Warehouses that carry pallets between floor stations and low racks want to run day and night without drivers. Many of their pallets have closed bottoms, so only forks may go under the load. They need a driverless counterbalance forklift that finds its own way, shares aisles with people, docks itself for charging, and can be moved by hand when it fails. It works in dry halls with level floors, at 5 to 40 °C, and is delivered by crane.

The maker is a plate and welding shop that builds small series. It can't machine a whole frame after welding, and has 30,000 euros for tooling.

| Need | Target or limit |
|---|---|
| Output | 300 a year |
| Works cost | 40,000 euros at most |
| Load | 2,000 kg, centred 500 mm ahead of the fork face, lifted to 3 m |
| Pallets | 800 × 1,200 and 1,000 × 1,200 mm; outside width of the forks set by hand, at least from 450 to 630 mm |
| Lowered fork tops | 60 mm above the floor at most |
| Length with forks, width, lowered height | 3,200 × 1,300 × 2,500 mm at most |
| Swing radius when turning on the spot | 1,850 mm at most |
| Mass with battery | 3,600 kg at most |
| Travel | 1.5 m/s empty, 1.0 m/s laden |
| Lift, laden | 80 mm/s at least |
| Battery (given) | 48 V, 300 × 800 × 600 mm, 220 kg, changed from the right side |
| Charging station (given) | two contacts on the truck's right, 500 and 553 mm above the floor |
| Standards | ISO 3691-4 for driverless trucks; fork mounting to ISO 2328 |

**Design reasoning**

Sizes are in mm; x runs forward from the tail.

**Keeping 2,000 kg from tipping the truck**

1. *Load axle close to the forks.* It lies 127 behind the fork face, so the load tips with 2,000 × 0.627 = 1,254 kg m. The empty truck weighs 3,230 kg. With its centre of gravity an estimated 680 behind the axle, it resists with 2,196 kg m, or 1.75 times as much.
2. *Counterweight of plate.* Five flame-cut slabs of 235 × 940 × 100 weigh about 860 kg and stand some 1,030 behind the load axle. A cast weight needs a pattern, and iron needs more room for the same mass.
3. *Wheel loads.* Laden, the rear keeps (2,196 − 1,254) / 1.37 = 690 kg. Each load wheel carries (5,230 − 690) / 2 = 2,270 kg, on a tyre rated at 2,500.

**Turning inside 1,850**

4. *One rear wheel drives and steers.* A steered axle that reaches 65° would turn about a point 1,370 / tan 65° = 640 off the centre line, and the tail's outer corner would swing at about 1,950. A single wheel that turns ±90° puts that point in the middle of the load axle. The rear guards then swing at 1,640.
5. *The traction motor stands still.* It stands upright on a fixed plate and drives down through the slewing ring, so no motor cable twists.
   - Drive: 15 N m × 30 × 0.85 = 380 N m at the wheel. Rolling at 2% resistance needs 5,230 × 9.81 × 0.02 × 0.168 = 172. The motor's peak of 35 N m gives about 890 in the same way, and the gearbox takes 1,500.
   - Steering: scrubbing an empty truck's wheel (1,600 kg) on the spot takes about 15,700 N × 0.5 × 0.03 m = 236 N m. The servo gives 60 × 110/18 × 0.9 = 330.
6. *A separate drive plate.* The frame can't be machined once welded, and seams would pull the seats of ring and motors. So a 290 × 520 plate has its seats faced and its three pilots finished in one set-up. Four M16 screws hold it on the welded apron, over shims that are peeled until it lies flat.

**Reaching 3 m from under 2,500**

7. *Two nested mast frames.* A single frame would stand over 3 m high. Here the inner frame rises 1,500, and two leaf chains double that at the carriage. Each chain pulls 2,260 × 9.81 / 2 = 11.1 kN, against 75 kN of strength.
8. *Two cylinders behind the rails.* A single one in the middle would take the place of the sheave that leads the carriage's cables. Payload, carriage and forks count twice and the inner mast once: 4,820 kg, or 47 kN. Two 40 rods have 2,513 mm², which gives 188 bar. Oil lies on both sides of the piston, so it needs no seal. If the barrel's clamp holds firm, a rod at full stroke buckles at π²EI / 1,671² = 93 kN; it carries 24, or 27.6 at the relief pressure. The clamp is lined with rubber, so this is to be tested.
9. *Pump.* 7 L/min moves the rods at 46 mm/s and the forks at 93. A check valve holds the load without power, and each cylinder has a hose-burst valve.
10. *Rails 150 × 60 × 20.* The payload hangs 735 ahead of the outer rails' middle, and the rods push up 127 behind it with twice its weight. Each outer rail bends with (19.6 × 0.735 + 39.2 × 0.127) / 2 = 9.7 kN m; over a section modulus of 166,000 mm³ that is 58 MPa. Each carriage roller takes 19.6 kN × 0.767 / 0.39 / 2 = 19 kN, which its supplier must confirm. Eight M16 bolts at the braces hold the mast back against about 16 kN, and four M20 hold its sole.

**Load wheels**

11. The wheel's middle is 73 outside its horn, so the 60 axle sees 22.3 kN × 73 = 1.63 kN m, or 77 MPa, in 42CrMo4. Two 6212 bearings share the load evenly: (52.7 / 11.2)³ = 104 million turns.

**Low forks, and a scanner that looks under the carriage**

12. Three safety scanners hang head down: two outside the tail's corners, each looking along its flank and behind, and one between the load wheels. The front one scans at 83, under the carriage's lower lip at 93.
13. Forks with the usual drop of 76 then have their tops at 57, or 59 where the mast's sole needs a second shim of 2. With the lip at 100 they would lie at 64, over the limit, and lowering the carriage alone by the missing 4 would leave only 6 between it and a scan plane at 90. So lip and plane both sit 7 lower, and the front guard under the plane is only 6 thick.
14. Lowered, the forks' shanks and hooks cross the front scan plane. The safety controller therefore allows full speed only with the forks 200 to 500 high, and 0.3 m/s otherwise.

**Battery, charging and rescue**

15. The battery rolls in from the right on two tracks, between guides with 1.5 of play each side. Two copper bars face the charger, and a contactor keeps the plus bar dead until the truck docks. A plug-in pendant moves a failed truck at 0.3 m/s; without supply, two screws release the brake. Pushing it empty then takes 3,230 × 9.81 × 0.02 = 634 N, a job for two or a tug, and a way to turn its wheel without the servo isn't in the model yet.

**Making**

- Chassis, mast and carriage: S355 and S235 plate, mast channel and flat bar, cut, drilled in jigs and welded. Flat outlines need no dies.
- Pins, hubs, axles, cylinder feet, pistons and glands: turned. Barrels are honed tube and rods ground bar. Steering gear and pinions: hobbed.
- Post, door vent and brackets: folded sheet.
- Rear cover and hood: vacuum-formed ABS. An injection mould over a metre wide would exceed the tooling money. Forming asks for 1.2° of draft and rounded creases.
- Bought: gearbox, motors, slewing ring, bearings, rollers, forks, chains, power pack, sensors and drives.

**Cables and hoses**

- Most cables cross the bulkheads in trimmed windows. Two carriage leads pass over the middle sheave, and a sprung tensioner with 45 of travel takes up their slack.
- The cylinder hoses are bowed upward, so that they can shorten under pressure.

**Assembly and service**

1. Weld and tap the chassis; lower in the counterweight and tie it down.
2. Fit axles, load wheels and rear scanners.
3. Fit power plate and drive plate. Offer the wheel unit from below, then set the motors on top.
4. Fit power pack and control tray.
5. Crane in the outer mast with its cylinders, shim the sole until it is plumb, fill the gap at the braces, and bolt both.
6. Lower in the inner mast with its carriage and forks; fit top rollers and chains.
7. Mount the post, roll in the battery, hang the door, and fit the covers. For service, hood and rear cover come off with shoulder screws. For delivery, the crane takes shackles on two side lugs and two M30 eye bolts in the mast's top tie. If only two slings pull, a bolt carries 3,230 × 435 / 789 = 1,780 kg, as the centre of gravity lies nearer the bolts than the lugs; an M20 is rated at 1,200, an M30 at 3,200, or 2,300 on a sling slanted by 45°. A pull test must show that the tie bears this.

**Check**

- Lift height: met, fork tops at 3,057. Stability with 2,000 kg: to be tested.
- Length, width and height: met, 2,864 × 1,161 × 2,220 over bumpers, camera, guards and lidar, within 3,200 × 1,300 × 2,500.
- Swing radius: met, 1,640 of 1,850. Mass: met, 3,230 kg of 3,600.
- Pallets: met; the forks set from 400 to 700 wide (450 to 630 asked) and reach 1,147 ahead of their face. Fork tops: 57 as drawn, or 59 over a second shim, against 60. Welding errors can use up the last 1, so each truck is to be measured, and its carriage's rest bar thinned if the forks lie too high.
- Travel speed: met laden, and met empty when driving tail first; 1.5 m/s needs 2,560 rpm of the motor's 2,600. Missed empty and forks first, where the safety controller allows only 1.0 m/s. There the empty truck must get its own longer scanner field, set by a braking test.
- Lift speed: to be tested. It works out at 93 mm/s, but friction brings the pump to an estimated 202 to 205 bar, and cold oil brings it nearer the 220 relief. A pump rated at 200 would fall short, so the power pack is rated for 220 at 7 L/min. That takes 7 × 220 / 600 / 0.85 = 3.0 kW, and its motor gives 3.5.
- Battery and charging contacts: met; the door opening is 370 × 683, and the bars lie at 500.5 and 553.5.
- ISO 2328: met; the carriage measures 407 over the lips, and the forks have the usual drop of 76. ISO 3691-4: to be tested.
- Works cost and tooling: not costed. Plate work, formed covers and bought drives serve them, but parts, hours and forming tools must be priced. Output of 300 a year: not shown; it hangs on the same hours.
- Running day and night: not shown; the battery's energy must be set against the truck's use and charging time. 5 to 40 °C: not shown; the warming of motors, drives and oil at 40 must be worked out, and the lift tried at 5.

Risks that stay open:

- Only 690 kg rests on the braked wheel when laden, so forks first the truck needs an estimated 0.85 m to stop from 1.0 m/s. The front field must reach further than that beyond the load.
- The scanners miss a strip about 28 deep behind the tail and a wedge about 55 deep ahead of each load wheel's guard. This guard, a 6 thick plate between tyre and fork face, reaches down to 20 above the floor, so that a foot in the wedge is pushed and not run over. It can still be hurt, so a sensor must stop the truck there. A test must show that a leg against the tail is seen.
- The laden mast leans forward by an estimated 16 at full lift. The stability test must include this.

Open points, which the model below doesn't yet contain:

- Holding up release: front fields for the laden and the empty truck, a sensor for the wedges, steering without the servo, the sums still missing under Check, and all tests named above.

design.py (build123d, millimetres) builds the pieces and their assembly, and ends with product, the parts list, where each made piece names the folder of its shop programs. Part 1 of 7:

FILE: design.py
"""Driverless counterbalance stacker, 2,000 kg to 3 m. x runs forward from the tail, y to the truck's left, z up from the floor."""

import functools
import math

from build123d import *


UP, DOWN, FORWARD, BACK, LEFT, RIGHT = (0, 0, 1), (0, 0, -1), (1, 0, 0), (-1, 0, 0), (0, 1, 0), (0, -1, 0)
SIDES = (-1, 1)  # right, left
SIDE_NAMES = {-1: "right", 1: "left"}
RIGHT_AND_LEFT = [(k, s, SIDE_NAMES[s]) for k, s in enumerate(SIDES)]


def grid(length, width, x=0, y=0):
    return [(x + i * length / 2, y + j * width / 2) for i in SIDES for j in SIDES]


def circle_of(pitch_circle, count, start=0):
    return [(pitch_circle / 2 * math.cos(a), pitch_circle / 2 * math.sin(a)) for a in (math.radians(start + 360 * k / count) for k in range(count))]


def row(count, pitch, x=0):
    return [(x, (k - (count - 1) / 2) * pitch) for k in range(count)]


def tan(degrees):
    return math.tan(math.radians(degrees))


# Metric fasteners: pitch, clearance hole, head of ISO 4762, head of ISO 7380 (across, high), head of ISO 10642, hexagon (across flats, ISO 4032 nut)
PITCH = {3: 0.5, 4: 0.7, 5: 0.8, 6: 1, 8: 1.25, 10: 1.5, 12: 1.75, 16: 2, 20: 2.5}
CLEAR = {3: 3.4, 4: 4.5, 5: 5.5, 6: 6.6, 8: 9, 10: 11, 12: 13.5, 16: 17.5, 20: 22}
CAP_HEAD = {3: 5.5, 4: 7, 5: 8.5, 6: 10, 8: 13, 10: 16, 12: 18, 16: 24, 20: 30}
BUTTON_HEAD = {3: (5.7, 1.65), 4: (7.6, 2.2), 5: (9.5, 2.75), 6: (10.5, 3.3)}
SUNK_HEAD = {4: 8.96, 5: 11.2, 6: 13.44, 8: 17.92, 10: 22.4, 16: 33.6}
HEXAGON = {4: (7, 3.2), 5: (8, 4.7), 6: (10, 5.2), 8: (13, 6.8), 16: (24, 14.8), 20: (30, 18)}
FINE_PITCH, DEVICE_HOLE = 1.5, 22.3  # of oil ports, glands and 22 mm devices; IEC 60947-5-1 panel hole
FEATHERS = {12: (4, 4, 2.5, 10), 22: (6, 6, 3.5, 25), 25: (8, 7, 4, 25)}  # DIN 6885 keys by shaft: width, height, depth in the shaft, length
CIRCLIPS = {60: (2, 57, 2.15)}  # DIN 471: ring thickness, groove diameter, groove width
BORE_CLIP, SIDE_CLIP = (4, 114, 4.15), (1.3, 20, 1.4)  # likewise DIN 472 for a 110 bore, and the E-clip ANSI B27.7M for a 25 shaft

# Axles
STEER_X, DRIVE_WHEEL_D, DRIVE_WHEEL_W, DRIVE_RIM_D = 210, 336, 120, 262
LOAD_X, LOAD_WHEEL_D, LOAD_WHEEL_W, TYRE_BAND_D = 1580, 222, 114, 166
DRIVE_Z, LOAD_Z = DRIVE_WHEEL_D / 2, LOAD_WHEEL_D / 2

# Chassis
HALF_WIDTH, SIDE_T = 540, 12
INSIDE = HALF_WIDTH - SIDE_T
CLEARANCE, BASE_T = 64, 20
FLOOR = CLEARANCE + BASE_T
SKIRT_TOP, SKIRT_END = 325, 343
WING_X, WING_Z, SHOULDER_X, SHOULDER_R = 1273, 317, 1144, 30
REAR_FOOT_X, REAR_CORNER, REAR_CORNER_R, TOP_SLOPE = 262, (328, 1242), 145, 2
GUARD_Y, GUARD_REAR, GUARD_TAPER = 580.5, [(40, 240), (0, 440, 100)], ((192, 317), 550)  # the rear scanners' guards set the truck's width
GUARD_CORNER, GUARD_T, SCANNER_SHELF_Z, SCANNER_SHELF_T, VALANCE_Z = (45, 45), 8, 164, 20, 130
PLUG_OPENING = (70, 169, 115, SCANNER_SHELF_Z)  # x and z of the way to each rear scanner's plug; its corners are square
WALL_T = 12  # cross wall and bulkheads
CROSS_WALL_X, REAR_BULKHEAD_X, FRONT_BULKHEAD_X, BULKHEAD_TOP = 420, 673, 1078, 1212
BAY = (REAR_BULKHEAD_X + WALL_T, FRONT_BULKHEAD_X)
BULKHEAD_FACE = FRONT_BULKHEAD_X + WALL_T
WELL_W, WEB_Y, WEB_T, WEB_X = 400, 240, 15, 70  # drive wheel's well
DRIVE_PLATE_Z, DRIVE_PLATE_T, DRIVE_FACING = 494, 25, 1  # the seats of ring and motors are faced
DRIVE_SEATS, FIXTURE_HOLES = (220, 256, (128, 512)), grid(240, 400, STEER_X)  # round seat below, round and oblong seat above
DRIVE_PLATE, DRIVE_PLATE_SCREWS = (290, 520), grid(240, 320, STEER_X)  # it is screwed onto the welded apron, so that no seam pulls its seats
DRIVE_SHIM = (17, 40, 2)  # one under each screw, peeled until the plate lies on all four without rocking
APRON_T, APRON_REAR, APRON_OPENINGS = 25, [(28, 110), (60, 275)], (310, 80)  # round the slewing ring and round each pinion
APRON_TOP = DRIVE_PLATE_Z - DRIVE_SHIM[2]
APRON_Z = APRON_TOP - APRON_T
DRIVE_TOP = DRIVE_PLATE_Z + DRIVE_PLATE_T - DRIVE_FACING
DECK_Z, DECK_T = 925, 10
DECK_TOP = DECK_Z + DECK_T
BEAM_X, BEAM_TOP, BEAM = 445, 1205, (120, 50, 10)  # channel under the post
LOOM_Z = 1155  # cables cross the rear bulkhead here
HORN_Y, HORN_T, HORN_R, FENDER_T, FENDER_ARC, CHEEK_T = 360, 40, 130, 8, 60, 10
HORN_TOP, CHEEK_Y = LOAD_Z + HORN_R, HALF_WIDTH - 2
WHEEL_GUARD_X, WHEEL_GUARD_T, WHEEL_GUARD_Y, WHEEL_GUARD_Z = 1696, 6, HORN_Y + HORN_T / 2, (20, 150)  # on the horns' front edges, 5 ahead of the tyres and 5 behind the fork face
SLAB, SLAB_COUNT, SLAB_X, TIE_ROD_Y, TIE_ROD_L = (235, 940, 100), 5, 552.5, 300, 545  # counterweight
FOOT_D, FOOT_H, FOOT_Y, EARTH_X = 80, 23, 330, 1500

# Fittings on the side plates
FITTINGS_Z, STOP_X, LAMP_X, LAMP, LAMP_SCREWS, SIGHT_HOLE_X = 1112, 1010, 662, (90, 44, 20), 102, 590
STOP_SEAT = (48, 3)  # a thin disc in the side plate, as a stop button clamps 6 mm at most
EYE_X, EYE_Z, EYE_T, EYE_H, EYE_OUT, EYE_HOLE_OUT, EYE_SLOT = 465, 1118, 20, 50, 40, 22, (26, 56)
EYE_FOOT, SHACKLE_PIN, SHACKLE_HOLE = (25, 110), 16, 17  # a 2 t shackle has a jaw of 21 and a pin of 16; the lug's foot is welded inside the plate
HOLDER_X, HOLDER_Z, HOLDER, HOLDER_SCREWS = 465, 853, (82, 127, 30), (49, 112)
CHARGE_X, CHARGE_Z, CHARGE_BLOCK, CHARGE_BAR, CHARGE_PITCH, CHARGE_SEAT = 541, 527, (150, 98, 20), (134, 28, 10), 53, 4
CHARGE_SCREWS, CHARGE_BAR_SCREWS, CHARGE_SCREW_SINK, TERMINAL_SINK, TERMINAL_POST = 116, 106, (13, 9), (15, 8), (16, 34)
FAN_AT, FAN_SIZE, FAN_HOLES, SPEAKER_AT, SPEAKER_HOLES = (550, 800), (120, 38), 105, (550, 980), 76  # in the left side plate
DOOR_OPENING, DOOR_X, DOOR_Z, DOOR_T = (690, 1060, 228, 911), (692, 1055), (230, 909), 3
HINGE_AT, HINGE_Z, HINGE_SCREW_Y, HINGE_FOOT_T, KEYHOLE_X, KEYHOLE_Z = (1046, -531), (340, 800), -503, 8, 699, (349, 792)
CATCH_Y, CATCH_UP, CATCH_PIN, CAM, CAM_PLAY = -510, 20, (10, 28), (14, 32, 3), 0.2  # each lock's cam turns up behind a pin in the bulkhead
LOCK_DEPTH, LOCK_SPINDLE, LOCK_LUG, LOCK_TURN = CATCH_Y + HALF_WIDTH - DOOR_T + CATCH_PIN[0] / 2, 8, (5.5, 8, 14, 60), 90
DOOR_SWITCH_AT, DOOR_SWITCH_HOLES, DOOR_SWITCH_GAP, DOOR_LEAD_AT = (-505, 650), row(2, 32), 2, (-470, 650)  # y and z on the rear bulkhead
DOOR_SWING = 95  # past square, so that the battery rolls by the locks on the open door
VENT_X, VENT_Z, VENT_OUT, VENT_T = (728, 1024), (465, 525, 632, 688), 40, 2
VENT_LINE = list(zip(VENT_Z, (1.7, VENT_OUT, VENT_OUT, 1.7)))  # the slanted flanges stand on their inner corners
VENT_SLOTS, VENT_PITCH, VENT_SLOT, VENT_LEAN, VENT_FIRST = 16, 15.8, (86, 3), 60, 757

# Covers. A row of the tail: z, x on the centre line, crown radius, crown angle, then x and radius of the inner and of the outer crease
TAIL_ROWS = [(300, 0, 1500, 15, 74, 130, 155, 130), (500, 3, 1450, 14, 66, 110, 190, 150), (680, 7, 1300, 12, 58, 55, 232, 100), (860, 12, 1100, 11, 57, 35, 242, 50),
             (1040, 19, 1000, 10, 57, 30, 242, 30), (1200, 28, 1000, 10, 62, 30, 242, 30), (1380, 42, 1000, 10, 72, 30, 242, 30)]
COVER_WALL, HOOD_WALL, COVER_GAP, SEAM_X = 3.95, 4.55, 1.5, 493
COVER_SHOULDER, HOOD_SHOULDER = 4, 4.6  # the screws seat on their lugs, and don't crush the covers
COVER_DRAFT = 1.2  # the sides and the roof lean for the forming tool
CREASE_R, RIM_R = 20, 14
SLOPE_FOOT, SLOPE_HEAD = (26, 1133), (238, 1339)  # the control panel's facet
ROOF_FACETS = [(SLOPE_HEAD, (SEAM_X, 1344)), (SLOPE_HEAD, SLOPE_FOOT)]
ROOF_SIDE_FACETS = [((343, 537, 1277), (SEAM_X, 540, 1278.5), (343, 473, 1341)), ((343, 537, 1277), (343, 473, 1341), (242, 535, 1195)), ((242, 535, 1195), (232, 380, 1339), (57, 300, 1044))]
POD_FOOT, POD_HEAD = (2, 844), (11, 967)  # the rear camera's pod
POD_FACETS = [(POD_FOOT, POD_HEAD), (POD_FOOT, (15, 811)), (POD_HEAD, (30, 1010))]
POD_SIDE_FACETS = [((2, 130, 844), (11, 100, 967), (34, 200, 890))]
GROOVES = [((54, 1143), (214, 1299)), ((62, 1117), (216, 1265)), ((70, 1091), (218, 1229)), ((42, 609), (42, 389)), ((52, 571), (52, 360)), ((66, 535), (66, 346))]  # x and z of their ends
GROOVE_R, GROOVE_DEPTH = 8, 1.6
COVER_SCREW_EDGE, COVER_SCREW_Z, COVER_SCREW_ANGLE, LUG = 14, (443, 722, 1001), 140, (22, 30, 6)
HOOD_X, HOOD_L, HOOD_H, HOOD_CREASE, HOOD_BEVELS, HOOD_SCREWS = 494.5, 599, 104, 40, (64, 56), (54, 465)
GRIP_X, GRIP, GRIP_HOLE, GRIP_SCREWS = (128, 408), (58, 150, 4), (44, 110), 132
PANEL_UP, PANEL_SIZE, PANEL_T, PANEL_WINDOW, PANEL_SCREWS = 148, (212, 340), 3, (180, 296), (180, 322)
DISPLAY, DISPLAY_BODY, DISPLAY_SCREWS, DISPLAY_UP = (130, 190, 4), (108, 168, 28), (120, 180), 20
KEYS, BUTTONS, SELECTOR = [(65, -125), (-53, 125)], [(4, -125), (4, 125)], (-68, -125)
PENDANT_SOCKET, PENDANT_SOCKET_L = (65, 125), 32

# Sensor post
POST_X, POST_W, POST_BEVEL, POST_T, POST_TOP = (405, 488), 160, 22, 3, 1994
POST_FOOT, POST_SCREWS, POST_WAY, POST_SIDE_SCREW = (116, 230, 10), grid(76, 200), (50, 90), (437, 1349)
POST_Z, POST_MID = BEAM_TOP + POST_FOOT[2], sum(POST_X) / 2
HEAD_T, HEAD_W, HEAD_TOP, HEAD_BEVEL, HEAD_REAR, VISOR_ANGLE, VISOR_L = 2, 166, 2156, 22, 292, 41, 108
HEAD_Z, HEAD_NOSE, HEAD_CHIN_X = POST_TOP + POST_T, (226, 2067), 289
HEAD_SCREWS, HEAD_SCREW_Z, HEAD_RAIL = (411, 469), 2006, (90, 20, 6)
HEAD_LAMP, HEAD_LAMP_D, HEAD_SLOTS, HEAD_HOLES = (425, 2086), 66, [(278, 2082), (338, 2082)], [(271, 2096), (340, 2079)]
LIDAR_X, LIDAR_HOLES = 382, circle_of(76, 3)
GUSSET_FOOT, GUSSET_WAIST, GUSSET_SLOTS = 1845, (364, 1923), [((354, 1977), (399, 1928)), ((377, 1977), (399, 1953))]
SLANT_SENSOR, SLANT_SENSOR_SIZE, SLANT_SCREWS, SLANT_T = (327, 1916), (44, 50), [(0, -30), (0, 30)], 4
SLANT_BODY_D, SLANT_SHADE_T = 35, 5
ANTENNA_X, ANTENNA_Z, ANTENNA_PLATE, ANTENNA_SHELF_Z, ANTENNA_OUT = 459, (1476, 1669), (50, 1445, 1598), 1574, 18
ANTENNA_SCREWS, ANTENNA_T, ANTENNA_STUD, ANTENNA_NUT_HOLE = grid(32, 127, ANTENNA_X, 1521.5), 6, 13, 16

# Drive unit
MODULE, GEAR_TEETH, PINION_TEETH, BACKLASH = 3, 110, 18, 0.15
PINION_Y = MODULE * (GEAR_TEETH + PINION_TEETH) / 2
GEAR_Z, GEAR_W, GEAR_BORE, GEAR_RECESS, PINION_W, PINION_BORE = 420, 30, 244, 3, 32, 22
SLEW_BORE, SLEW_D, SLEW_W, SLEW_SINK = 160, 295, 35, 10.8
SLEW_INNER_HOLES, SLEW_OUTER_HOLES = circle_of(184, 12), circle_of(270, 12)
SLEW_Z = GEAR_Z + GEAR_W - GEAR_RECESS
SEAT_D, SEAT_T, MOTOR_PILOT = 212, DRIVE_PLATE_Z + DRIVE_FACING - SLEW_Z - SLEW_W, 130
SEAT_SPIGOT = SLEW_BORE - 10
MOTOR_HOLES, MOTOR_L, MOTOR_SHAFT, BRAKE_L, BRAKE_HOLES, ENCODER_HOLES = circle_of(228, 4, 45), 305, 25, 55, circle_of(132, 3, 90), circle_of(76, 2)
RELEASE_SCREWS, RELEASE_SCREW = circle_of(104, 2, 60), (6, 35, 3)  # size, length, and how far they stand out until they are turned in to pull the brake off
STEER_HOLES, STEER_NOSE, ANGLE_HOLES, ANGLE_SHAFT, ANGLE_PINION_Z, ANGLE_PINION_W = grid(96, 96), 68, circle_of(88, 2), 12, 429, 14
COUNTER_Y, WHEEL_HOLES, HELICAL_RATIO, BEVEL_RATIO = 100, circle_of(110, 5, 90), 4.55, 6.6
WHEEL_WEB, WHEEL_PILOT, FLANGE_TOP = (5, 20), 70, GEAR_Z - DRIVE_Z
SMALL_BEARING, LARGE_BEARING, HUB_SEAL = (35, 62, 18), (50, 90, 22), (50, 72, 8)
INPUT_BEARING_Z, COUNTER_BEARING_Z, OUTPUT_BEARING_Y, HUB_SEAL_Y = 232, (96, 160), (54, 134), 38
ENCODER_SHAFT, ENCODER_FLAT, ENCODER_SOCKETS = 12, 5, row(2, 28)
COUPLING, COUPLING_Z, CLAWS = (55, 30, 18), 428, 4  # jaw coupling size 24: diameter, length of a hub, gap between the hubs
MOTOR_END = COUPLING_Z + COUPLING[1] + COUPLING[2] - DRIVE_TOP
MOTOR_KEYS, MOTOR_STUDS, NOSE_Z = (MOTOR_END + COUPLING[1] / 2, MOTOR_L + 16), [(y, 245) for y in (-36, 0, 36)], 455
PINION_Z = GEAR_Z + (GEAR_W - PINION_W) / 2

# Load wheels
WHEEL_Y, HUB_L, CAP_D, CAP_T, CAP_BORE, CAP_HOLES = 416, LOAD_WHEEL_W, 139, 6, 74, circle_of(116, 3, 96)
HUB_D, HUB_SHOULDER = 132, (144, 4)  # the tyre lies between this shoulder and the cap
TYRE_PRESS = 0.1  # the hub is so much larger than the tyre's band, which is bored to H7
WHEEL_BEARING, HUB_LIP, HUB_BORE, CAP_SPIGOT = (60, 110, 22), 20, 98, 4  # 6212-2RS, one so far in from each edge of the tyre
AXLE_COLLAR_D, AXLE_SEAT_L, AXLE_WASHER, AXLE_HOLES = 70, HORN_T - 2, (70, 12), circle_of(40, 3, 90)
AXLE_COLLAR_L, AXLE_SPAN = WHEEL_Y + HUB_LIP - HORN_Y - HORN_T, HUB_L - 2 * HUB_LIP

# Mast
MAST_TRAVEL, MAST_TOP, RAIL = 1500, 2208, (150, 60, 20)
OUTER_X, OUTER_Y, INNER_X, INNER_Y, INNER_Z = 1472, 340, 1483, 274, 125  # rails' middles in x, and their backs in y
INNER_BACK, INNER_LIP = INNER_X - RAIL[0] / 2, INNER_Y - RAIL[1]
SOLE_X, SOLE_Y, SOLE_T, SOLE_BOLTS = (1280, 1547), 345, 25, [(x, s * y) for x, y in ((1305, 200), (1520, 120)) for s in SIDES]
SOLE_SHIM, SOLE_SHIM_Y = (50, 2), 90  # none to two under each corner of the sole set the mast plumb
SOLE_Z = FLOOR + SOLE_SHIM[1]
SOLE_TOP = SOLE_Z + SOLE_T
DOWEL, DOWELS, DOWEL_HOLES = (16, 40), row(2, 340, 1420), (15.98, 16.5)  # tight in the base plate, they guide the mast's sole onto its bolt holes
CRANE_EYES = row(2, 600, 1254)  # M30, for the two eye bolts that take the front slings when the truck is craned
TIE_X, TIE_Y, TIE_T, LOWER_TIE_Z, TOP_TIE_Z, TIE_TIPS = 1217, 385, 30, 1757, 2167, (1513, 1521)
TIE_POST_X, TIE_POST_Y, TIE_POST_T, SLACK_AT, SLACK_HOLES, SLACK_T = (1229, 1238, 1280), 172, 12, (1258.5, 1846), [(-10.5, 0), (10.5, 0)], 22
BRACE_X, BRACE_Z, BRACE_T, FLANGE_T, FLANGE_W, RIB_Z, RIB_T = (1155, 1486), (945, 1075), 15, 20, 900, 1003, 12
BRACE_BOLTS = [(s * y, z) for s in SIDES for y in (380, 425) for z in (970, 1050)]  # outside the braces, where a straight key reaches them
BRACE_SHIMS, BRACE_SHIM_W, BRACE_HOLE, BRACE_WASHER = (3, 2), 95, 20, (17, 30, 3)  # a pack of 2 to 10, in steps of 1, fills the gap that the plumb mast leaves
BRACE_BLOCK_X = BRACE_X[0] - sum(BRACE_SHIMS)
BRACE_BLOCK, BRACE_BLOCK_Y = (160, BRACE_BLOCK_X - BULKHEAD_FACE, 20), 270  # channel
FLANGE_FACE, BRACE_MID = BRACE_X[0] + FLANGE_T, sum(BRACE_Z) / 2
DUCT_X, DUCT, SHELF_Y, SHELF_X, SHELF_TOP = 1306, (25, 75, 2), 255, 1330, RIB_Z + RIB_T
LIMIT_PAD, LIMIT_X, LIMIT_Z, LIMIT_SCREWS = (48, 58, 6), (1486, 1570), 1821, [(1497, 1808), (1497, 1834)]
LIMIT_SWITCH_Y, LIMIT_SWITCH_HOLES = 322, [(0, -15), (0, 15)]
FLAG, FLAG_LEAD = (8, 20, 50), 20  # it reaches the height switch so far before the stroke's end
WIRE_AT, WIRE_ARM_T, WIRE_ARM_SCREWS, WIRE_BOX_HOLES = (1214, 80), 6, (1330, 1370), [(20, -42), (20, 42)]
WIRE_NOTCH = (40, 10)  # radius and depth in each tie's rear edge: the measuring wire runs free when the laden mast leans forward
ROLLER, ROLLER_BORE, STUB_D, STUB_SHOULDER, STUB_SPIGOT, PAD_T = (109.5, 30), 45, 62, 6, 24, 7.5
PAD_SHIM_T, PAD_SHIMS = 1, 2  # none to four go under each side pad, until 0.5 of play is left on that side
PAD_SEAT = STUB_SHOULDER + ROLLER[1] + PAD_SHIMS * PAD_SHIM_T
ROLLER_SHIFT = (RAIL[0] - 2 * RAIL[2] - ROLLER[0]) / 2  # each roller lies on the flange that the load presses it to
MAST_ROLLERS = [(OUTER_X - ROLLER_SHIFT, 190), (OUTER_X + ROLLER_SHIFT, 550)]
CARRIAGE_ROLLERS = [(INNER_X - ROLLER_SHIFT, 210), (INNER_X + ROLLER_SHIFT, 600)]
TOP_ROLLER_AT, TOP_ROLLER, TOP_SPACER, TOP_PLAY, TRACK, TRACK_Z = (1495, 2147), (30, 62, 29), 5, 0.5, (25, 40), 615
TOP_PIN_D, TOP_BOSS = 25, (40, 15)
INNER_TIE, INNER_TIE_Z, REST_BAR, REST_SCREWS = (100, 20), (INNER_Z, 560), (40, 25, 420), (-190, -150, 150, 190)
CROSS_HEAD_Z, CROSS_HEAD_T, CROSS_HEAD_X, HEAD_PLATE_X, HEAD_PLATE_T, CROWN_Z, CROWN_FRONT = 1909, 40, 1318, 1305, 12, 2170, 1470
HEAD_PLATE_HOLE = (1393, 2125)
SHEAVE_AT, SHEAVE_Y, SHEAVE, SHEAVE_BEARING, SHEAVE_SHIM, SHEAVE_CHEEK_T = (1373, 2080), (-160, 0, 160), (116, 136, 40), (40, 80, 18), 4, 12
CHAIN_D, CHAIN_W, CHAIN_PITCH, CHAIN_Y = 18, 27, 19.05, SHEAVE_Y[2]  # leaf chain ISO 4347 LH1234, 75 kN
CHAIN_R = SHEAVE[0] / 2 + CHAIN_D / 2
SHEAVE_PLAY, PIN_HEAD, CHEEK_BORE = 0.6, (50, 6), 40.25  # the cheeks are bored first; the welding jig holds them in line to 0.2
SHEAVE_SPAN = SHEAVE[2] + 2 * SHEAVE_SHIM + SHEAVE_PLAY
SHEAVE_PIN_L = SHEAVE_SPAN + 2 * SHEAVE_CHEEK_T + SHEAVE_PLAY
ANCHOR_HEAD, ANCHOR_STUD, ANCHOR_PIN_Z, TAKE_UP = (28, 40), 130, 28, 40  # the carriage's anchors take up the chains' wear
ANCHOR_SLOTS = row(3, 6.7)
# Springs: wire, outside diameter, active coils, free and fitted length
ANCHOR_SPRING, ANCHOR_DROP, ANCHOR_SLEEVE = (3.5, 31, 6, 72, 45), 15, (22, 32, 5)  # the spring pulls the anchor of a slack chain away from its switch
TENSION_SPRING, TENSION_RANGE, TENSIONER = (3, 36, 12, 115, 85), (-15, 30), (24.8, 28, 38, 4)  # it keeps 30 to 115 N on the carriage's two cables
TENSIONER_HOLE, GLAND_SEAT = 25, (11, 16)  # depth of the gland's thread and of its core hole

# Lift cylinders, of the displacement type: oil lies on both sides of the piston, which only guides and stops the rod
RAM_X, RAM_Y, BARREL_D, BARREL_BORE, ROD_D = 1345, 300, 60, 50, 40
BARREL_Z, COLLAR_Z, COLLAR_D = (230, 1866), (1856, 1886), 68
BARREL_THREAD, COLLAR_LIP, GLAND_FLANGE, GLAND_FLOAT = 13, (53.5, 5), 56.5, 1  # the collar is a cap nut, M60 x 1.5, that touches only the top of the gland's flange
GLAND_TOP = COLLAR_Z[1]
RAM_SPIGOT, PORT_Z, PISTON_Z, PISTON_L, STUD_L, SEAL, WIPER = (20, SOLE_T - 2), 145, 240, 90, 54, (7, 8), (48, 4)
ROD_Z = PISTON_Z + PISTON_L
GLAND_Z = ROD_Z + MAST_TRAVEL
BARREL_PLAY, LIP_SPREAD, GUIDE_BAND = 0.6, 0.6, (47, 15)  # piston and rod ride on guide bands; a lip stands so far out before it is fitted
ROD_SEAL_Z, O_RING_Z, ROD_BAND_Z, GUIDE_BAND_Z = 41, 26, 4, 15  # up from the gland's and the piston's foot
ROD_BAND_D, BARREL_LEAD_IN = 43, (0.4, 2)
CLAMP_SLEEVE = (70, 12)  # rubber, so that the barrel follows its rod
CLAMP_X, CLAMP_Z, CLAMP_T, U_BOLT_END, U_BOLT_R = 1277, 1738, 6, 1238, CLAMP_SLEEVE[0] / 2 + 2.5
BLEED_Z, COLLAR_HOLES = GLAND_Z - 8, circle_of(61, 2)
PISTON_NECK, OIL_WAY, OIL_CROSS_WAY = (46, 33), (12, 42), (8, 39)  # diameter and height of each
RELIEF_BAR, PUMP_BAR, PUMP_FLOW = 220, 220, 7  # the rated load stands on 188 bar

# Carriage: ISO 2328 class 2, 407 over lips of 16 x 13
BAR_X, BAR, BAR_Z, LIP = 1622, (40, 120, 706), (93, 500), (16, 13)
BAR_FACE = BAR_X + BAR[0]
CHEEK_PLATE_Y, CHEEK_PLATE_T, CHEEK_PLATE_X, CHEEK_PLATE_TOP = 188, 20, (1425, 1545), 486
CHEEK_LIP, CHEEK_PAD, CHEEK_PAD_T = (1585, 498), (1573, 1599, 218, 262), 6
ANCHOR_PLATE_Z, ANCHOR_PLATE_T, ANCHOR_PLATE_X, UPRIGHT_W = 400, 25, (1414, 1540), 30
BACKREST_BAR, BACKREST_Z, BACKREST_Y, BACKREST_R, BACKREST_SCREWS = (10, 40), (311, 686, 1048), 465, (25, 45), (330, 473)
SLAT, SLAT_Y, BACKREST_BAR_Z = (30, 8), (-290, -174, -58, 58, 174, 290), 650
SENSOR_PLATE, SENSOR_PLATE_Z, SENSOR_PLATE_SCREWS = (120, 4), (170, 552), [(s * 45, z) for s in SIDES for z in (195, 450)]
CAMERA_Z, CAMERA_HOLES, SONAR_Z, SONAR_HOLES = 300, [(0, -28), (0, 28)], 532, [(-28, 0), (28, 0)]
JUNCTION_X = 1498

# Forks, from a fork maker; their own origin is the heel's sharp corner
FORK_X, FORK_Z, FORK_W, FORK_T, SHANK_H, BLADE_L, HEEL_R = 1667, 17, 133, 40, 548, 1032, (40, 35)
FORK_DROP = BAR_Z[0] - FORK_Z  # from the carriage's lower lip to the blade's underside; 76 is usual for class 2
FORK_SPREAD, FORK_SPREAD_RANGE, NOTCH_PITCH, NOTCH = 600, (400, 700), 25, (11, 9)
FORK_Y, FORK_Y_RANGE = (FORK_SPREAD - FORK_W) / 2, [(w - FORK_W) / 2 for w in FORK_SPREAD_RANGE]
FORK_PADS, FORK_PAD_T, FORK_GROOVE, FORK_GROOVE_TOP = ((84, 179), (424, 471)), FORK_X - BAR_FACE, (8, 8), 309
GROOVE_COVER, GROOVE_COVER_TOP = (14, 2), 259
HOOK, HOOK_PLAY, LOWER_HOOK_H, UPPER_HOOK_H, LATCH_X, LATCH_LIFT = (41, 120), 0.5, 27.5, 47.5, -13, 10
FORK_STOPS = [(BAR_X + 12, s * (FORK_Y_RANGE[0] - (HOOK[1] + CAP_HEAD[8]) / 2)) for s in SIDES]
FORK_SLIDE = (FORK_Y_RANGE[0] - FORK_Y, (BAR[2] - HOOK[1]) / 2 - FORK_Y)  # from the stop screw to the backrest's leg
HOOK_THROAT = (FORK_PAD_T + LIP[0] + HOOK_PLAY, LIP[1] - HOOK_PLAY)
TIP_L, TIP_W, TIP_CHAMFER, TIP_POCKET, TIP_SCREWS, TIP_SENSOR_SCREWS = 137, (127, 92), 4, (25, 70, 33), [(-20, 18), (20, 18)], [(75, 0), (115, 0)]

# Battery, power pack and electrics
BATTERY, BATTERY_X, BATTERY_Z, BEARER, TRACK_X, TRACK_H = (300, 800, 600), 874, 240, (60, 120, 8), (769, 979), 36
GUIDE_T, GUIDE_Z, GUIDE_PLAY, GUIDE_NOSE_Y, GUIDE_FLARE = 20, 560, 1.5, -515, (15, 100)  # they lead the battery past catches and hinges, and hold it fore and aft
SILL_ROLLER_Y, LOCK_DROP = -505, 3  # the lock's seat lies below the rollers' tops
TRACK_SCREWS, LOCK, LOCK_SCREW_Y = (-475, 475), (50, 6, 280), -430
# The truck's half of the battery connector stands in the rear bulkhead, 6 clear of the battery's way; the plug hangs on the battery's own leads and leaves with it
SOCKET_AT, BATTERY_SOCKET, SOCKET_SCREWS, SOCKET_EAR_T, PLUG_NOSE, PLUG_L = (-468, 790), (52, 80, 33), row(2, 104), 5, (44, 72, 25), 60
OUTLET_AT, OUTLET, BATTERY_POLES = (875, 470), (90, 36, 60), (-20, 10, 30)  # minus, plus and CAN, from the middle of plug and outlet
PACK_X, PACK_Z, PACK_HOLES, PACK_PORT_Y = 965, 1045, grid(170, 150, 0, 60), 60
MANIFOLD_TOP, GAUGE_AT, GAUGE_PORT, GAUGE_H = PACK_Z - DECK_TOP + 65, (-35, 92), (14, 12), 58  # the gauge port, ISO 6149 M14 x 1.5, lies between the check valve and the rams
TEE_HOLES = [(0, -34), (0, 34)]
POWER_PLATE, POWER_Z, POWER_SCREWS = (880, 510, 12), 855, grid(850, 480)
DRIVE_AT, DRIVE_SIZE, DRIVE_HOLES = [(-150, 135), (110, 135)], (232, 165, 70), grid(212, 145)  # traction, pump
PLUS_POST, MINUS_POST, POST_H, BUS_BAR = (-85, -30), (85, -62), 85, (20, 4)
STEERING_DRIVE_AT, CONVERTER_AT, FUSE_AT, CONTACTOR_AT = (340, 140), (-350, 130), (320, -55), [(150, -75), (320, -175)]
CONTACTOR_HOLES, CONTACTOR_STUDS, FUSE_HOLES, FUSE_STUDS = [(0, -34), (0, 34)], [(-14, 0), (14, 0)], [(-55, 0), (55, 0)], [(-30, 0), (30, 0)]
BRANCH_AT, BRANCH_HOLES, BRANCH_STUDS = [(90, -170), (200, -170)], [(-30, 0), (30, 0)], [(-15, 0), (15, 0)]  # fuses of the steering and of the converter
PRECHARGE_AT = (-150, -170)
PHASE_POSTS, DRIVE_SOCKETS, PUMP_STUDS, SOCKET_H = [(-36, 10), (0, 10), (36, 10)], [(x, 58) for x in (-75, -50, 50, 75)], (290, 325), 10
TRAY_X, TRAY, TRAY_H, TRAY_T, TRAY_SCREWS = 775, (150, 900), 22, 3, grid(110, 944)
BOARD, BOARD_Y, BOARD_HOLES, STANDOFF_H = (100, 150, 1.6), 215, [(x, y) for x in (-45, 45) for y in (-70, 0, 70)], 10
BOARD_PLUGS, BOARD_PLUG_H = row(9, 14, -32), 10
# All three scanners hang head down. The rear pair stands out at the tail's corners, so that each looks along its flank as well as across the tail
SCANNER_AT, SCANNER_TURN, SCANNER_HOLES, SCAN_PLANE, SCANNER_PLUG = (77, HALF_WIDTH + 1), 130, [(-25, -38), (-25, 38), (20, 0)], 63, (-54, 0, 26)
# The front one is between the load wheels, above the underside of the chassis and inside a guard. Its plane passes under the carriage and over the lowered blades
FRONT_SCANNER_X, FRONT_SCAN_Z, SCANNER_NOTCH = 1575, 83, (1525, 57)  # rear end and half width of the notch for it
SCANNER_SEAT_Z, SCANNER_SEAT_T = FRONT_SCAN_Z + SCAN_PLANE, 6
LEVELLING_STUDS, LEVELLING_STUD_L, LEVELLING_STUD_IN = [(1528, -72), (1528, 72), (1470, 72)], 75, 15  # their nuts set its roll and its pitch
FRONT_GUARD_T, FRONT_GUARD_Y, FRONT_GUARD_NOSE = 6, 110, ((1619, 30, 25), (1639, 42, 30))  # inner and outer corner
# Boxed units: length, width, height, places of the sockets
NAVIGATOR, SAFETY = (136, 200, 57, row(6, 30, -30) + row(3, 30, 30)), (130, 130, 80, row(8, 15, -25) + row(6, 20, 25) + row(2, 80) + row(5, 22, -50) + row(4, 22, 50) + row(3, 20))
SWITCH, RADIO = (90, 150, 36, row(4, 30, -20) + row(3, 30, 20)), (80, 80, 30, row(2, 30, -20) + row(1, 0, 20))
STEERING_DRIVE, CONVERTER = (130, 140, 45, row(6, 22) + row(1, 0, 35)), (100, 170, 55, row(7, 22))
PRECHARGE, JUNCTION_BOX = (70, 90, 40, row(3, 26)), (76, 124, 40, row(4, 30, 20) + row(2, 60, -20))
TRAY_UNITS = [(NAVIGATOR, -325), (SAFETY, -130), (SWITCH, 40), (RADIO, 360)]

# Cables and hoses: diameters, and where they run
BATTERY_LEAD, MOTOR_LEAD, SUPPLY_LEAD, DATA_LEAD, SIGNAL_LEAD, CARRIAGE_LEAD, HOSE, BEND_RATIO = 14, 12, 8, 6, 4.5, 6, 16, 3.3
HOSE_BEND, CABLE_R, CARRIAGE_LEAD_Y, CABLE_GLAND = 65, 10.5 * CARRIAGE_LEAD, 4, 20  # two leads run over the middle sheave, side by side
HOSE_BOW = (35, 35, 80)  # run to the first corner, slope and radius of the bow that lets a cylinder's hose shorten under pressure
LOOM_LOW, LOOM_HIGH, DROP_X, UNDER_SHELF_Z, POST_HOLES, DUCT_HOLE_Y = LOOM_Z - 16, LOOM_Z + 18, 1122, 979, row(3, 30), 25
SCANNER_RISER, SHELF_HOLE, LAMP_HOLE_X, SLANT_HOLE_Z = (230, 341), (1234, 15), LAMP_X - 20, POST_TOP - 22
RISER_D, POST_HOLE_D, SHELF_HOLE_D, DUCT_HOLE_D, SLANT_HOLE_D = 30, 25, 20, 14, 12
# Windows for cables: from and to in y, from and to in z, corner radius
LOOM_WINDOW = (-420, 420, LOOM_Z - 32, LOOM_Z + 32, 20)
MAST_WINDOW, HOSE_WINDOW = (-70, 10, LOOM_Z - 25, LOOM_Z + 35, 15), (PACK_PORT_Y - 16, PACK_PORT_Y + 16, PACK_Z - 40, PACK_Z + 16, 15)
BRACE_WINDOW = (-70, 30, BRACE_Z[0] + 14, RIB_Z - 4, 12)


# ---------------------------------------------------------------- places


def at(x, y, z, way=UP, x_way=None):
    """A place whose z axis points along way."""
    return Location(Plane((x, y, z), x_dir=x_way or (LEFT if abs(way[0]) == 1 else FORWARD), z_dir=way))


def lengthwise(y):
    """For a plate drawn in x and z, with its left face at y."""
    return at(0, y, 0, RIGHT)


def both_sides(y, thickness):
    """For a right and a left plate drawn in x and z, with their inner faces at y."""
    return [lengthwise(-y), lengthwise(y + thickness)]


def crosswise(x):
    """For a plate drawn in y and z, with its rear face at x."""
    return at(x, 0, 0, FORWARD)


def outward(side, x, y, z):
    return at(x, side * y, z, (0, side, 0))


def spots(place, points, z=0):
    return [place * Pos(x, y, z) for x, y in points]


def top_edge(x):
    return REAR_CORNER[1] - (x - REAR_CORNER[0]) * tan(TOP_SLOPE)


def facing(foot, head, distance):
    """A place on the tail's centre line, so far up a facet; its x axis points up the facet."""
    up = Vector(head[0] - foot[0], 0, head[1] - foot[1]).normalized()
    return Location(Plane(Vector(foot[0], 0, foot[1]) + up * distance, x_dir=up, z_dir=up.cross(Vector(LEFT))))


HERE, OVER, ACROSS = Location(), Rot(180, 0, 0), at(0, 0, 0, LEFT)
PANEL = facing(SLOPE_FOOT, SLOPE_HEAD, PANEL_UP)
REAR_CAMERA = facing(POD_FOOT, POD_HEAD, 65)
HOOD = Pos(HOOD_X, 0, top_edge(HOOD_X) + COVER_GAP) * Rot(0, TOP_SLOPE, 0)
SLANT = at(SLANT_SENSOR[0], 0, SLANT_SENSOR[1], (-1, 0, -1), (1, 0, -1)) * Pos(0, 0, -SLANT_SENSOR_SIZE[1])
POWER = at(REAR_BULKHEAD_X - POWER_PLATE[2], 0, POWER_Z, BACK, RIGHT)
TRAY_TOP = Pos(TRAY_X, 0, DECK_TOP + TRAY_H)
SCANNERS = [*(Pos(SCANNER_AT[0], s * SCANNER_AT[1], SCANNER_SHELF_Z) * Rot(0, 0, s * SCANNER_TURN) * OVER for s in SIDES), Pos(FRONT_SCANNER_X, 0, SCANNER_SEAT_Z) * OVER]

# ---------------------------------------------------------------- features


def outline(*corners):
    """A sketch through corners (x, y) or (x, y, radius)."""
    points = [corner[:2] for corner in corners]
    clockwise = sum((b[0] - a[0]) * (b[1] + a[1]) for a, b in zip(points, points[1:] + points[:1])) > 0
    with BuildSketch() as sketch:
        Polygon(*(points[::-1] if clockwise else points), align=None)
        for x, y, radius in (corner for corner in corners if len(corner) == 3):
            fillet(sketch.vertices().sort_by_distance((x, y, 0))[0], radius)
    return sketch.sketch


def oblong(x0, x1, y0, y1, radius=0):
    return outline(*[(x, y, radius)[:3 if radius else 2] for x, y in ((x0, y0), (x1, y0), (x1, y1), (x0, y1))])


def symmetric(*corners):
    """The corners of one half, and their images across the x axis."""
    return [*corners, *((c[0], -c[1], *c[2:]) for c in corners[::-1])]


def shifted(points, distance):
    """A polyline moved to its right."""
    points = [Vector(*p[:2]) for p in points]
    normals = [(q - p).normalized().cross(Vector(UP)) for p, q in zip(points, points[1:])]
    return [tuple(p + (m + n) * (distance / (1 + m.dot(n))))[:2] for p, m, n in zip(points, normals[:1] + normals, normals + normals[-1:])]


def bent_strip(points, thickness, radii=None):
    """The section of a bent sheet that lies to the right of points. radii are inside radii, one thickness if left out."""
    other = shifted(points, thickness)
    near, far = [points[0]], [other[0]]
    for k, radius in enumerate(radii or [thickness] * (len(points) - 2), 1):
        a, b, c = (Vector(*p) for p in points[k - 1:k + 2])
        turns_right = (b - a).cross(c - b).Z < 0
        near.append((*points[k], radius + thickness * turns_right))
        far.append((*other[k], radius + thickness * (not turns_right)))
    return outline(*near, points[-1], other[-1], *far[::-1])


def fold(flat, start, end, angle, thickness):
    """Adds a bend along an edge of a flat, to the left of start-end, and gives the plane of the next flat. A positive angle folds up."""
    edge = flat.location * Pos(*start) * Rot(0, 0, math.degrees(math.atan2(end[1] - start[1], end[0] - start[0])))
    height = 2 * thickness if angle > 0 else -thickness
    axis = Axis((edge * Pos(0, 0, height)).position, Plane(edge).x_dir * math.copysign(1, angle))
    revolve(edge * Plane.XZ.location * oblong(0, math.dist(start, end), 0, thickness), axis, abs(angle))
    return Plane(edge * Pos(0, 0, height) * Rot(angle, 0, 0) * Pos(0, 0, -height))


def channel(width, height, wall):
    return outline(*[(y, x) for x, y in symmetric((0, width / 2), (height, width / 2), (height, width / 2 - wall), (wall, width / 2 - wall))])


def block(x0, x1, y0, y1, z0, z1, radius=0, mode=Mode.ADD):
    extrude(Pos(0, 0, z0) * oblong(x0, x1, y0, y1, radius), z1 - z0, dir=UP, mode=mode)


def rounds(diameter, z0, z1, places=(HERE,), mode=Mode.ADD):
    with Locations(*[place * Pos(0, 0, (z0 + z1) / 2) for place in places]):
        Cylinder(diameter / 2, abs(z1 - z0), mode=mode)


def turned(*section, places=(HERE,), mode=Mode.ADD):
    """Revolves a section of (diameter, z) or (diameter, z, radius) about the z axis of each place."""
    face = Plane.XZ * outline(*[(d / 2, *rest) for d, *rest in section])
    for place in places:
        revolve(place * face, Axis(place), mode=mode)


def drilled(diameter, depth, places):
    rounds(diameter, -depth, 0, places, Mode.SUBTRACT)


def bore(diameter, z0, z1, lead=0.5):
    turned((0, z0), (diameter + 2 * lead, z0), (diameter, z0 + lead), (diameter, z1 - lead), (diameter + 2 * lead, z1), (0, z1), mode=Mode.SUBTRACT)


def blind(diameter, depth, places):
    turned((0, 0), (diameter, 0), (diameter, -depth), (0, -depth - diameter / 2 / tan(59)), places=places, mode=Mode.SUBTRACT)


def tapped(size, depth, places):
    """A blind thread; its core hole runs three pitches further."""
    blind(round(size - PITCH[size], 1), depth + 3 * PITCH[size], places)
    drilled(size, depth, places)


def countersunk(size, depth, places, sunk=0):
    head, hole = SUNK_HEAD[size] + 2 * sunk, CLEAR[size]
    turned((0, 0), (head, 0), (hole, (hole - head) / 2), (hole, -depth), (0, -depth), places=places, mode=Mode.SUBTRACT)


def holes(diameter, points):
    with Locations(*points):
        Circle(diameter / 2, mode=Mode.SUBTRACT)


def window(x0, x1, y0, y1, radius=6):
    add(oblong(x0, x1, y0, y1, radius), mode=Mode.SUBTRACT)


def groove(inner, outer, z, width):
    turned((inner, z), (outer, z), (outer, z + width), (inner, z + width), mode=Mode.SUBTRACT)


def circlip_groove(shaft, z):
    groove(CIRCLIPS[shaft][1], shaft + 1, z, CIRCLIPS[shaft][2])


def feather(shaft, z, mode=Mode.ADD):
    """A parallel key, or its seat, on the +x side of a shaft."""
    width, height, depth, length = FEATHERS[shaft]
    with BuildSketch(Plane.YZ.offset(shaft / 2 - depth)) as section:
        with Locations((0, z)):
            SlotOverall(length, width, rotation=90)
    extrude(section.sketch, height, dir=FORWARD, mode=mode)


def keyway_top(shaft):
    return shaft / 2 + FEATHERS[shaft][1] - FEATHERS[shaft][2] + 0.3


def keyway(shaft, z0, z1):
    block(0, keyway_top(shaft), -FEATHERS[shaft][0] / 2, FEATHERS[shaft][0] / 2, z0, z1, mode=Mode.SUBTRACT)


def gear_outline(teeth):
    """Involute teeth of 20 degrees; one points along x."""
    pitch, pressure = MODULE * teeth / 2, math.radians(20)
    base, root, tip = pitch * math.cos(pressure), pitch - 1.25 * MODULE, pitch + MODULE
    involute = lambda angle: math.tan(angle) - angle
    half = lambda r: (math.pi * MODULE / 2 - BACKLASH) / (2 * pitch) + involute(pressure) - involute(math.acos(min(base / r, 1)))
    low = max(base, root)
    with BuildSketch() as sketch:
        with BuildLine():
            for k in range(teeth):
                point = lambda r, side, k=k: Vector(r, 0).rotate(Axis.Z, 360 * k / teeth + side * math.degrees(half(r)))
                for side in SIDES:
                    ThreePointArc(point(low, side), point((low + tip) / 2, side), point(tip, side))
                    if low > root:
                        Line(point(root, side), point(low, side))
                Line(point(tip, -1), point(tip, 1))
                Line(point(root, 1), point(root, -1, k + 1))
        make_face()
    return sketch.sketch


def flat_piece(sketch, thickness):
    with BuildPart() as piece:
        extrude(sketch, thickness, dir=UP)
    return piece.part


def mirrored(part, about):
    with BuildPart() as image:
        add(part)
        mirror(about=about, mode=Mode.REPLACE)
    return image.part


# ---------------------------------------------------------------- standard parts


def shank(size, length):
    turned((0, 0), (size, 0), (size, 0.15 * size - length), (0.7 * size, -length), (0, -length))


def hexagon(across_flats, z0, z1, mode=Mode.ADD):
    extrude(Pos(0, 0, z0) * outline(*circle_of(across_flats / math.cos(math.pi / 6), 6)), z1 - z0, dir=UP, mode=mode)


@functools.cache
def make_cap_screw(size, length):
    with BuildPart() as screw:
        shank(size, length)
        turned((0, 0), (CAP_HEAD[size], 0), (CAP_HEAD[size], 0.9 * size), (CAP_HEAD[size] - 0.2 * size, size), (0, size))
        hexagon({3: 2.5, 4: 3, 5: 4, 6: 5, 8: 6, 10: 8, 12: 10, 16: 14, 20: 17}[size], 0.45 * size, size, Mode.SUBTRACT)
    return screw.part


@functools.cache
def make_button_screw(size, length):
    head, high = BUTTON_HEAD[size]
    with BuildPart() as screw:
        shank(size, length)
        turned((0, 0), (head, 0), (head, high, 0.85 * high), (0, high))
        hexagon({3: 2, 4: 2.5, 5: 3, 6: 4}[size], 0.4 * high, high, Mode.SUBTRACT)
    return screw.part


@functools.cache
def make_sunk_screw(size, length):
    with BuildPart() as screw:
        shank(size, length)
        turned((0, 0), (SUNK_HEAD[size], 0), (0, -SUNK_HEAD[size] / 2))
        hexagon({4: 2.5, 5: 3, 6: 4, 8: 5, 10: 6, 16: 10}[size], -0.4 * size, 0, Mode.SUBTRACT)
    return screw.part


def make_shoulder_screw(shoulder):
    head, high = BUTTON_HEAD[6]
    with BuildPart() as screw:
        shank(5, shoulder + 7)
        turned((0, -shoulder), (6, -shoulder), (6, 0), (head, 0), (head, high, 0.85 * high), (0, high))
        hexagon(3, 0.4 * high, high, Mode.SUBTRACT)
    return screw.part


def make_key(shaft):
    with BuildPart() as key:
        feather(shaft, 0)
    return key.part


def make_threaded_rod(size, length):
    with BuildPart() as rod:
        rounds(size, -length, 0)
    return rod.part


def make_o_ring(bore, cord):
    with BuildPart() as ring:
        Torus((bore + cord) / 2, cord / 2)
    return ring.part

@functools.cache
def make_nut(size):
    with BuildPart() as nut:
        hexagon(HEXAGON[size][0], 0, HEXAGON[size][1])
        rounds(size, 0, size, mode=Mode.SUBTRACT)
    return nut.part


def make_ring(bore, diameter, thickness):
    with BuildPart() as ring:
        turned((bore, 0), (diameter, 0), (diameter, thickness), (bore, thickness))
    return ring.part


def make_lip_seal(bore, diameter, height):
    """A U that opens to +z, with both lips as they stand before fitting."""
    wall, lips = (diameter - bore) / 2, 2 * LIP_SPREAD
    half = [(-0.4 * wall, height), (-wall, height), (-wall - lips, 0.8 * height), (-wall, 0.4 * height), (-wall, 0)]
    with BuildPart() as seal:
        turned((bore + wall, height / 2), *[(bore + wall + d, z) for d, z in half], *[(bore + wall - d, z) for d, z in half[::-1]])
    return seal.part


def make_wiper():
    outside, height = WIPER
    with BuildPart() as wiper:
        turned((ROD_D + 2, 0), (outside + 0.08, 0), (outside + 0.08, height), (ROD_D + 4, height), (ROD_D + 1, height + 2), (ROD_D - LIP_SPREAD, height + 2), (ROD_D + 2, height / 2))
    return wiper.part


def make_grommet(hole, wall):
    """The wall reaches down from z = 0."""
    bore, rim = hole - 4, hole + 4
    with BuildPart() as grommet:
        turned((bore, -wall - 2), (rim, -wall - 2, 0.8), (rim, -wall), (hole, -wall), (hole, 0), (rim, 0), (rim, 2, 0.8), (bore, 2))
    return grommet.part


def make_edge_trim(opening, wall):
    """A rubber U round a window, drawn like its plate."""
    x0, x1, y0, y1, radius = opening
    with BuildPart() as trim:
        for grown, z0, z1, mode in ((2, -2, 0, Mode.ADD), (0, 0, wall, Mode.ADD), (2, wall, wall + 2, Mode.ADD), (-2, -2, wall + 2, Mode.SUBTRACT)):
            block(x0 - grown, x1 + grown, y0 - grown, y1 + grown, z0, z1, radius + grown, mode)
    return trim.part


def make_cable_gland():
    """Its insert grips two leads."""
    with BuildPart() as gland:
        turned((0, -8), (CABLE_GLAND, -8), (CABLE_GLAND, 0), (28, 0), (28, 2), (19, 2), (19, 10), (24, 10), (24, 26, 4), (0, 26))
        hexagon(24, 2, 7)
        hexagon(24, 10, 19)
        rounds(CARRIAGE_LEAD, -8, 26, pair(0, CARRIAGE_LEAD_Y, 0), Mode.SUBTRACT)
    return gland.part


def make_set_screw(size, length):
    with BuildPart() as screw:
        shank(size, length)
        hexagon(size / 2, -0.6 * size, 0, Mode.SUBTRACT)
    return screw.part


def make_dowel():
    diameter, length = DOWEL
    with BuildPart() as dowel:
        turned((0, 0), (0.8 * diameter, 0), (diameter, 1.6), (diameter, length - 1.6), (0.8 * diameter, length), (0, length))
    return dowel.part


def make_coil_spring(spring):
    wire, outside, _, _, fitted = spring
    return make_ring(outside - 2 * wire, outside, fitted)


def make_circlip(shaft):
    thickness, floor, _ = CIRCLIPS[shaft]
    with BuildPart() as clip:
        with BuildSketch():
            with Locations((0, 0.02 * shaft)):
                Circle(floor / 2 + 0.08 * shaft)
            Circle(floor / 2, mode=Mode.SUBTRACT)
            Rectangle(0.14 * shaft, shaft, align=(Align.CENTER, Align.MAX), mode=Mode.SUBTRACT)
        extrude(amount=thickness)
    return clip.part


def make_bore_clip():
    thickness, floor, _ = BORE_CLIP
    with BuildPart() as clip:
        with BuildSketch():
            Circle(floor / 2)
            holes(floor - 15, [(0, -1.5)])
            Rectangle(20, floor, align=(Align.CENTER, Align.MAX), mode=Mode.SUBTRACT)
        extrude(amount=thickness)
    return clip.part


def make_side_clip():
    """It is pushed on square to the shaft; its mouth opens to -x."""
    thickness, floor, _ = SIDE_CLIP
    with BuildPart() as clip:
        with BuildSketch():
            Circle(37 / 2)
            Circle(floor / 2, mode=Mode.SUBTRACT)
            add(outline(*symmetric((0, 8.5), (-6, 8.5), (-floor, 12))), mode=Mode.SUBTRACT)
        extrude(amount=thickness)
    return clip.part


def make_inner_ring(bore, diameter, width, race=None):
    race, ridge = race or (bore + diameter) / 2, width / 5
    with BuildPart() as ring:
        turned((bore, 0), (race - 0.2, 0), (race - 0.2, width / 2 - ridge), (race + 2 * ridge - 0.1, width / 2), (race - 0.2, width / 2 + ridge), (race - 0.2, width), (bore, width))
    return ring.part


def make_outer_ring(bore, diameter, width, race=None):
    race, ridge = race or (bore + diameter) / 2, width / 5
    with BuildPart() as ring:
        turned((race, 0), (diameter - 2, 0), (diameter, 1), (diameter, width - 1), (diameter - 2, width), (race, width), (race, width / 2 + ridge), (race + 2 * ridge, width / 2), (race, width / 2 - ridge))
    return ring.part


# ---------------------------------------------------------------- chassis: one weldment of cut plate


def tail_corners(section, inset, front, draft=0):
    """The tail in plan, from the right side round to the left: corners with their radii, moved in by inset."""
    _, tail, crown, angle, inner_x, inner_r, outer_x, outer_r = section
    apex = tail - crown * (1 / math.cos(math.radians(angle)) - 1)
    half = [(inner_x, (inner_x - apex) / tan(angle)), *((x, HALF_WIDTH + (x - SEAM_X) * tan(draft)) for x in (outer_x, front))]
    points = shifted([(x, -y) for x, y in half[::-1]] + [(apex, 0)] + half, inset)
    return [points[0], *((*p, r - inset) for p, r in zip(points[1:-1], (outer_r, inner_r, crown, inner_r, outer_r))), points[-1]]


def skirt_strip(inset, thickness, front):
    corners = tail_corners(TAIL_ROWS[0], inset, front)
    return bent_strip([c[:2] for c in corners], thickness, [c[2] - thickness for c in corners[1:-1]])


def on_skirt(x):
    """The point of the skirt's outside at x on the left, and the way out there."""
    plan = outline(*tail_corners(TAIL_ROWS[0], 0, WING_X)).face().outer_wire()
    edge, point = next((e, p) for e in plan.edges() for p in e.find_intersection_points(Axis((x, 0, 0), LEFT)) if p.Y > 0)
    normal = edge.tangent_at(point).cross(Vector(UP))
    return point, normal * math.copysign(1, normal.Y)


def skirt_opening(x0, x1, z0, z1):
    """Cuts both corners of a rolled strip between two x of the skirt's outside, square to the sheet."""
    (a, m), (b, n) = on_skirt(x0), on_skirt(x1)
    for s in SIDES:
        corners = [a - m * 40, a + m * 40, Vector(a.X - 40, b.Y + 40), b + n * 40, b - n * 40]
        extrude(Pos(0, 0, z0) * outline(*[(p.X, s * p.Y) for p in corners]), z1 - z0, dir=UP, mode=Mode.SUBTRACT)


def make_upper_skirt():
    # The skirt is rolled as two strips, butt welded at the shelves' level and ground flush
    with BuildPart() as skirt:
        extrude(Pos(0, 0, SCANNER_SHELF_Z) * skirt_strip(0, SIDE_T, SKIRT_END), SKIRT_TOP - SCANNER_SHELF_Z, dir=UP)
    return skirt.part


def make_lower_skirt():
    with BuildPart() as skirt:
        extrude(Pos(0, 0, CLEARANCE) * skirt_strip(0, SIDE_T, SKIRT_END), SCANNER_SHELF_Z - CLEARANCE, dir=UP)
        skirt_opening(*PLUG_OPENING)
    return skirt.part


def guard_plan():
    """What juts out from the skirt's left corner, above and below the scanner."""
    (knee, end), end_y = GUARD_TAPER
    with BuildSketch() as plan:
        add(outline(*GUARD_REAR, (GUARD_CORNER[0], GUARD_Y, GUARD_CORNER[1]), (knee, GUARD_Y), (end, end_y), (end, GUARD_REAR[0][1])))
        add(outline(*tail_corners(TAIL_ROWS[0], 0, WING_X)), mode=Mode.SUBTRACT)
    return plan.sketch


def make_left_scanner_shelf():
    with BuildPart() as shelf:
        extrude(guard_plan(), SCANNER_SHELF_T, dir=UP)
        countersunk(5, SCANNER_SHELF_T, spots(HERE, screws_of(SCANNERS[1:2], SCANNER_HOLES), SCANNER_SHELF_T))
    return shelf.part


def make_right_scanner_shelf():
    return mirrored(make_left_scanner_shelf(), Plane.XZ)


def make_corner_guard():
    return flat_piece(guard_plan(), GUARD_T)


def valance_run(side):
    (knee, end), end_y = GUARD_TAPER
    return Vector(end - knee, side * (end_y - GUARD_Y))


def make_shelf_valance():
    """Hangs under the shelf's slanted edge, ahead of the scanner and above its plane; y is the height."""
    length = valance_run(1).length
    return flat_piece(outline((0, VALANCE_Z, 10), (length, VALANCE_Z), (length, SCANNER_SHELF_Z), (0, SCANNER_SHELF_Z)), GUARD_T)


def make_front_guard():
    """Whatever passes under it passes under the front scanner too."""
    inner, outer = FRONT_GUARD_NOSE
    with BuildPart() as guard:
        with BuildSketch():
            add(outline(*symmetric((SOLE_X[1], FRONT_GUARD_Y), outer)))
            add(outline(*symmetric((SOLE_X[1], SCANNER_NOTCH[1]), inner)), mode=Mode.SUBTRACT)
        extrude(amount=FRONT_GUARD_T)
    return guard.part


def screws_of(places, points):
    return [tuple(spot.position)[:2] for place in places for spot in spots(place, points)]


def make_base_plate():
    with BuildPart() as plate:
        with BuildSketch():
            add(outline(*tail_corners(TAIL_ROWS[0], SIDE_T, WING_X)))
            add(oblong(WING_X, SOLE_X[1], -HORN_Y, HORN_Y))
            with Locations((STEER_X - WELL_W / 2, 0)):
                SlotCenterToCenter(WELL_W, WELL_W, mode=Mode.SUBTRACT)
            holes(45, [(RAM_X, s * RAM_Y) for s in SIDES])  # way to the cylinders' foot screws
            holes(20, SOLE_BOLTS + [(SLAB_X, s * TIE_ROD_Y) for s in SIDES])
            holes(CLEAR[12], [(STEER_X, s * FOOT_Y) for s in SIDES])
            holes(6, [(EARTH_X, 0)])
            holes(DOWEL_HOLES[0], DOWELS)
            window(SCANNER_NOTCH[0], SOLE_X[1] + 20, -SCANNER_NOTCH[1], SCANNER_NOTCH[1])
        extrude(amount=BASE_T)
    return plate.part


def side_outline(foot=CLEARANCE):
    step = [(REAR_FOOT_X, SKIRT_TOP), (SKIRT_END, SKIRT_TOP), (SKIRT_END, foot)]
    return outline((WING_X, foot), (WING_X, WING_Z), (SHOULDER_X, top_edge(SHOULDER_X), SHOULDER_R), (*REAR_CORNER, REAR_CORNER_R), *step)


def side_plate_sketch():
    with BuildSketch() as sketch:
        add(side_outline())
        holes(STOP_SEAT[0], [(STOP_X, FITTINGS_Z)])
        holes(4, [(LAMP_X + s * LAMP_SCREWS / 2, FITTINGS_Z) for s in SIDES])
        holes(12, [(LAMP_HOLE_X, FITTINGS_Z)])
        holes(5, [(SIGHT_HOLE_X, FITTINGS_Z)])
        with Locations((EYE_X, EYE_Z)):
            RectangleRounded(*EYE_SLOT, 2, mode=Mode.SUBTRACT)
    return sketch.sketch


def make_right_side_plate():
    with BuildPart() as plate:
        with BuildSketch():
            add(side_plate_sketch())
            window(*DOOR_OPENING)
            holes(36, [(CHARGE_X, CHARGE_Z + s * CHARGE_PITCH / 2) for s in SIDES])
            holes(6, [(CHARGE_X + s * CHARGE_SCREWS / 2, CHARGE_Z) for s in SIDES])
            holes(5, [(HOLDER_X, HOLDER_Z + z) for z in HOLDER_SCREWS])
        extrude(amount=SIDE_T)
    return plate.part


def make_left_side_plate():
    with BuildPart() as plate:
        with BuildSketch():
            add(side_plate_sketch())
            for centre, length, count in ((FAN_AT, 84, 4), (SPEAKER_AT, 54, 3)):  # grilles
                with Locations(centre):
                    with GridLocations(1, 22, 1, count):
                        SlotOverall(length, 10, mode=Mode.SUBTRACT)
            holes(4, grid(FAN_HOLES, FAN_HOLES, *FAN_AT) + grid(SPEAKER_HOLES, SPEAKER_HOLES, *SPEAKER_AT))
        extrude(amount=SIDE_T)
    return plate.part


def make_stop_seat():
    return make_ring(DEVICE_HOLE, STOP_SEAT[0] - 0.3, STOP_SEAT[1])


def make_drive_web():
    with BuildPart() as web:
        with BuildSketch():
            add(oblong(WEB_X, CROSS_WALL_X, FLOOR, APRON_Z))
            holes(170, [(STEER_X, DRIVE_Z + 40)])  # way to the wheel screws
        extrude(amount=WEB_T)
    return web.part
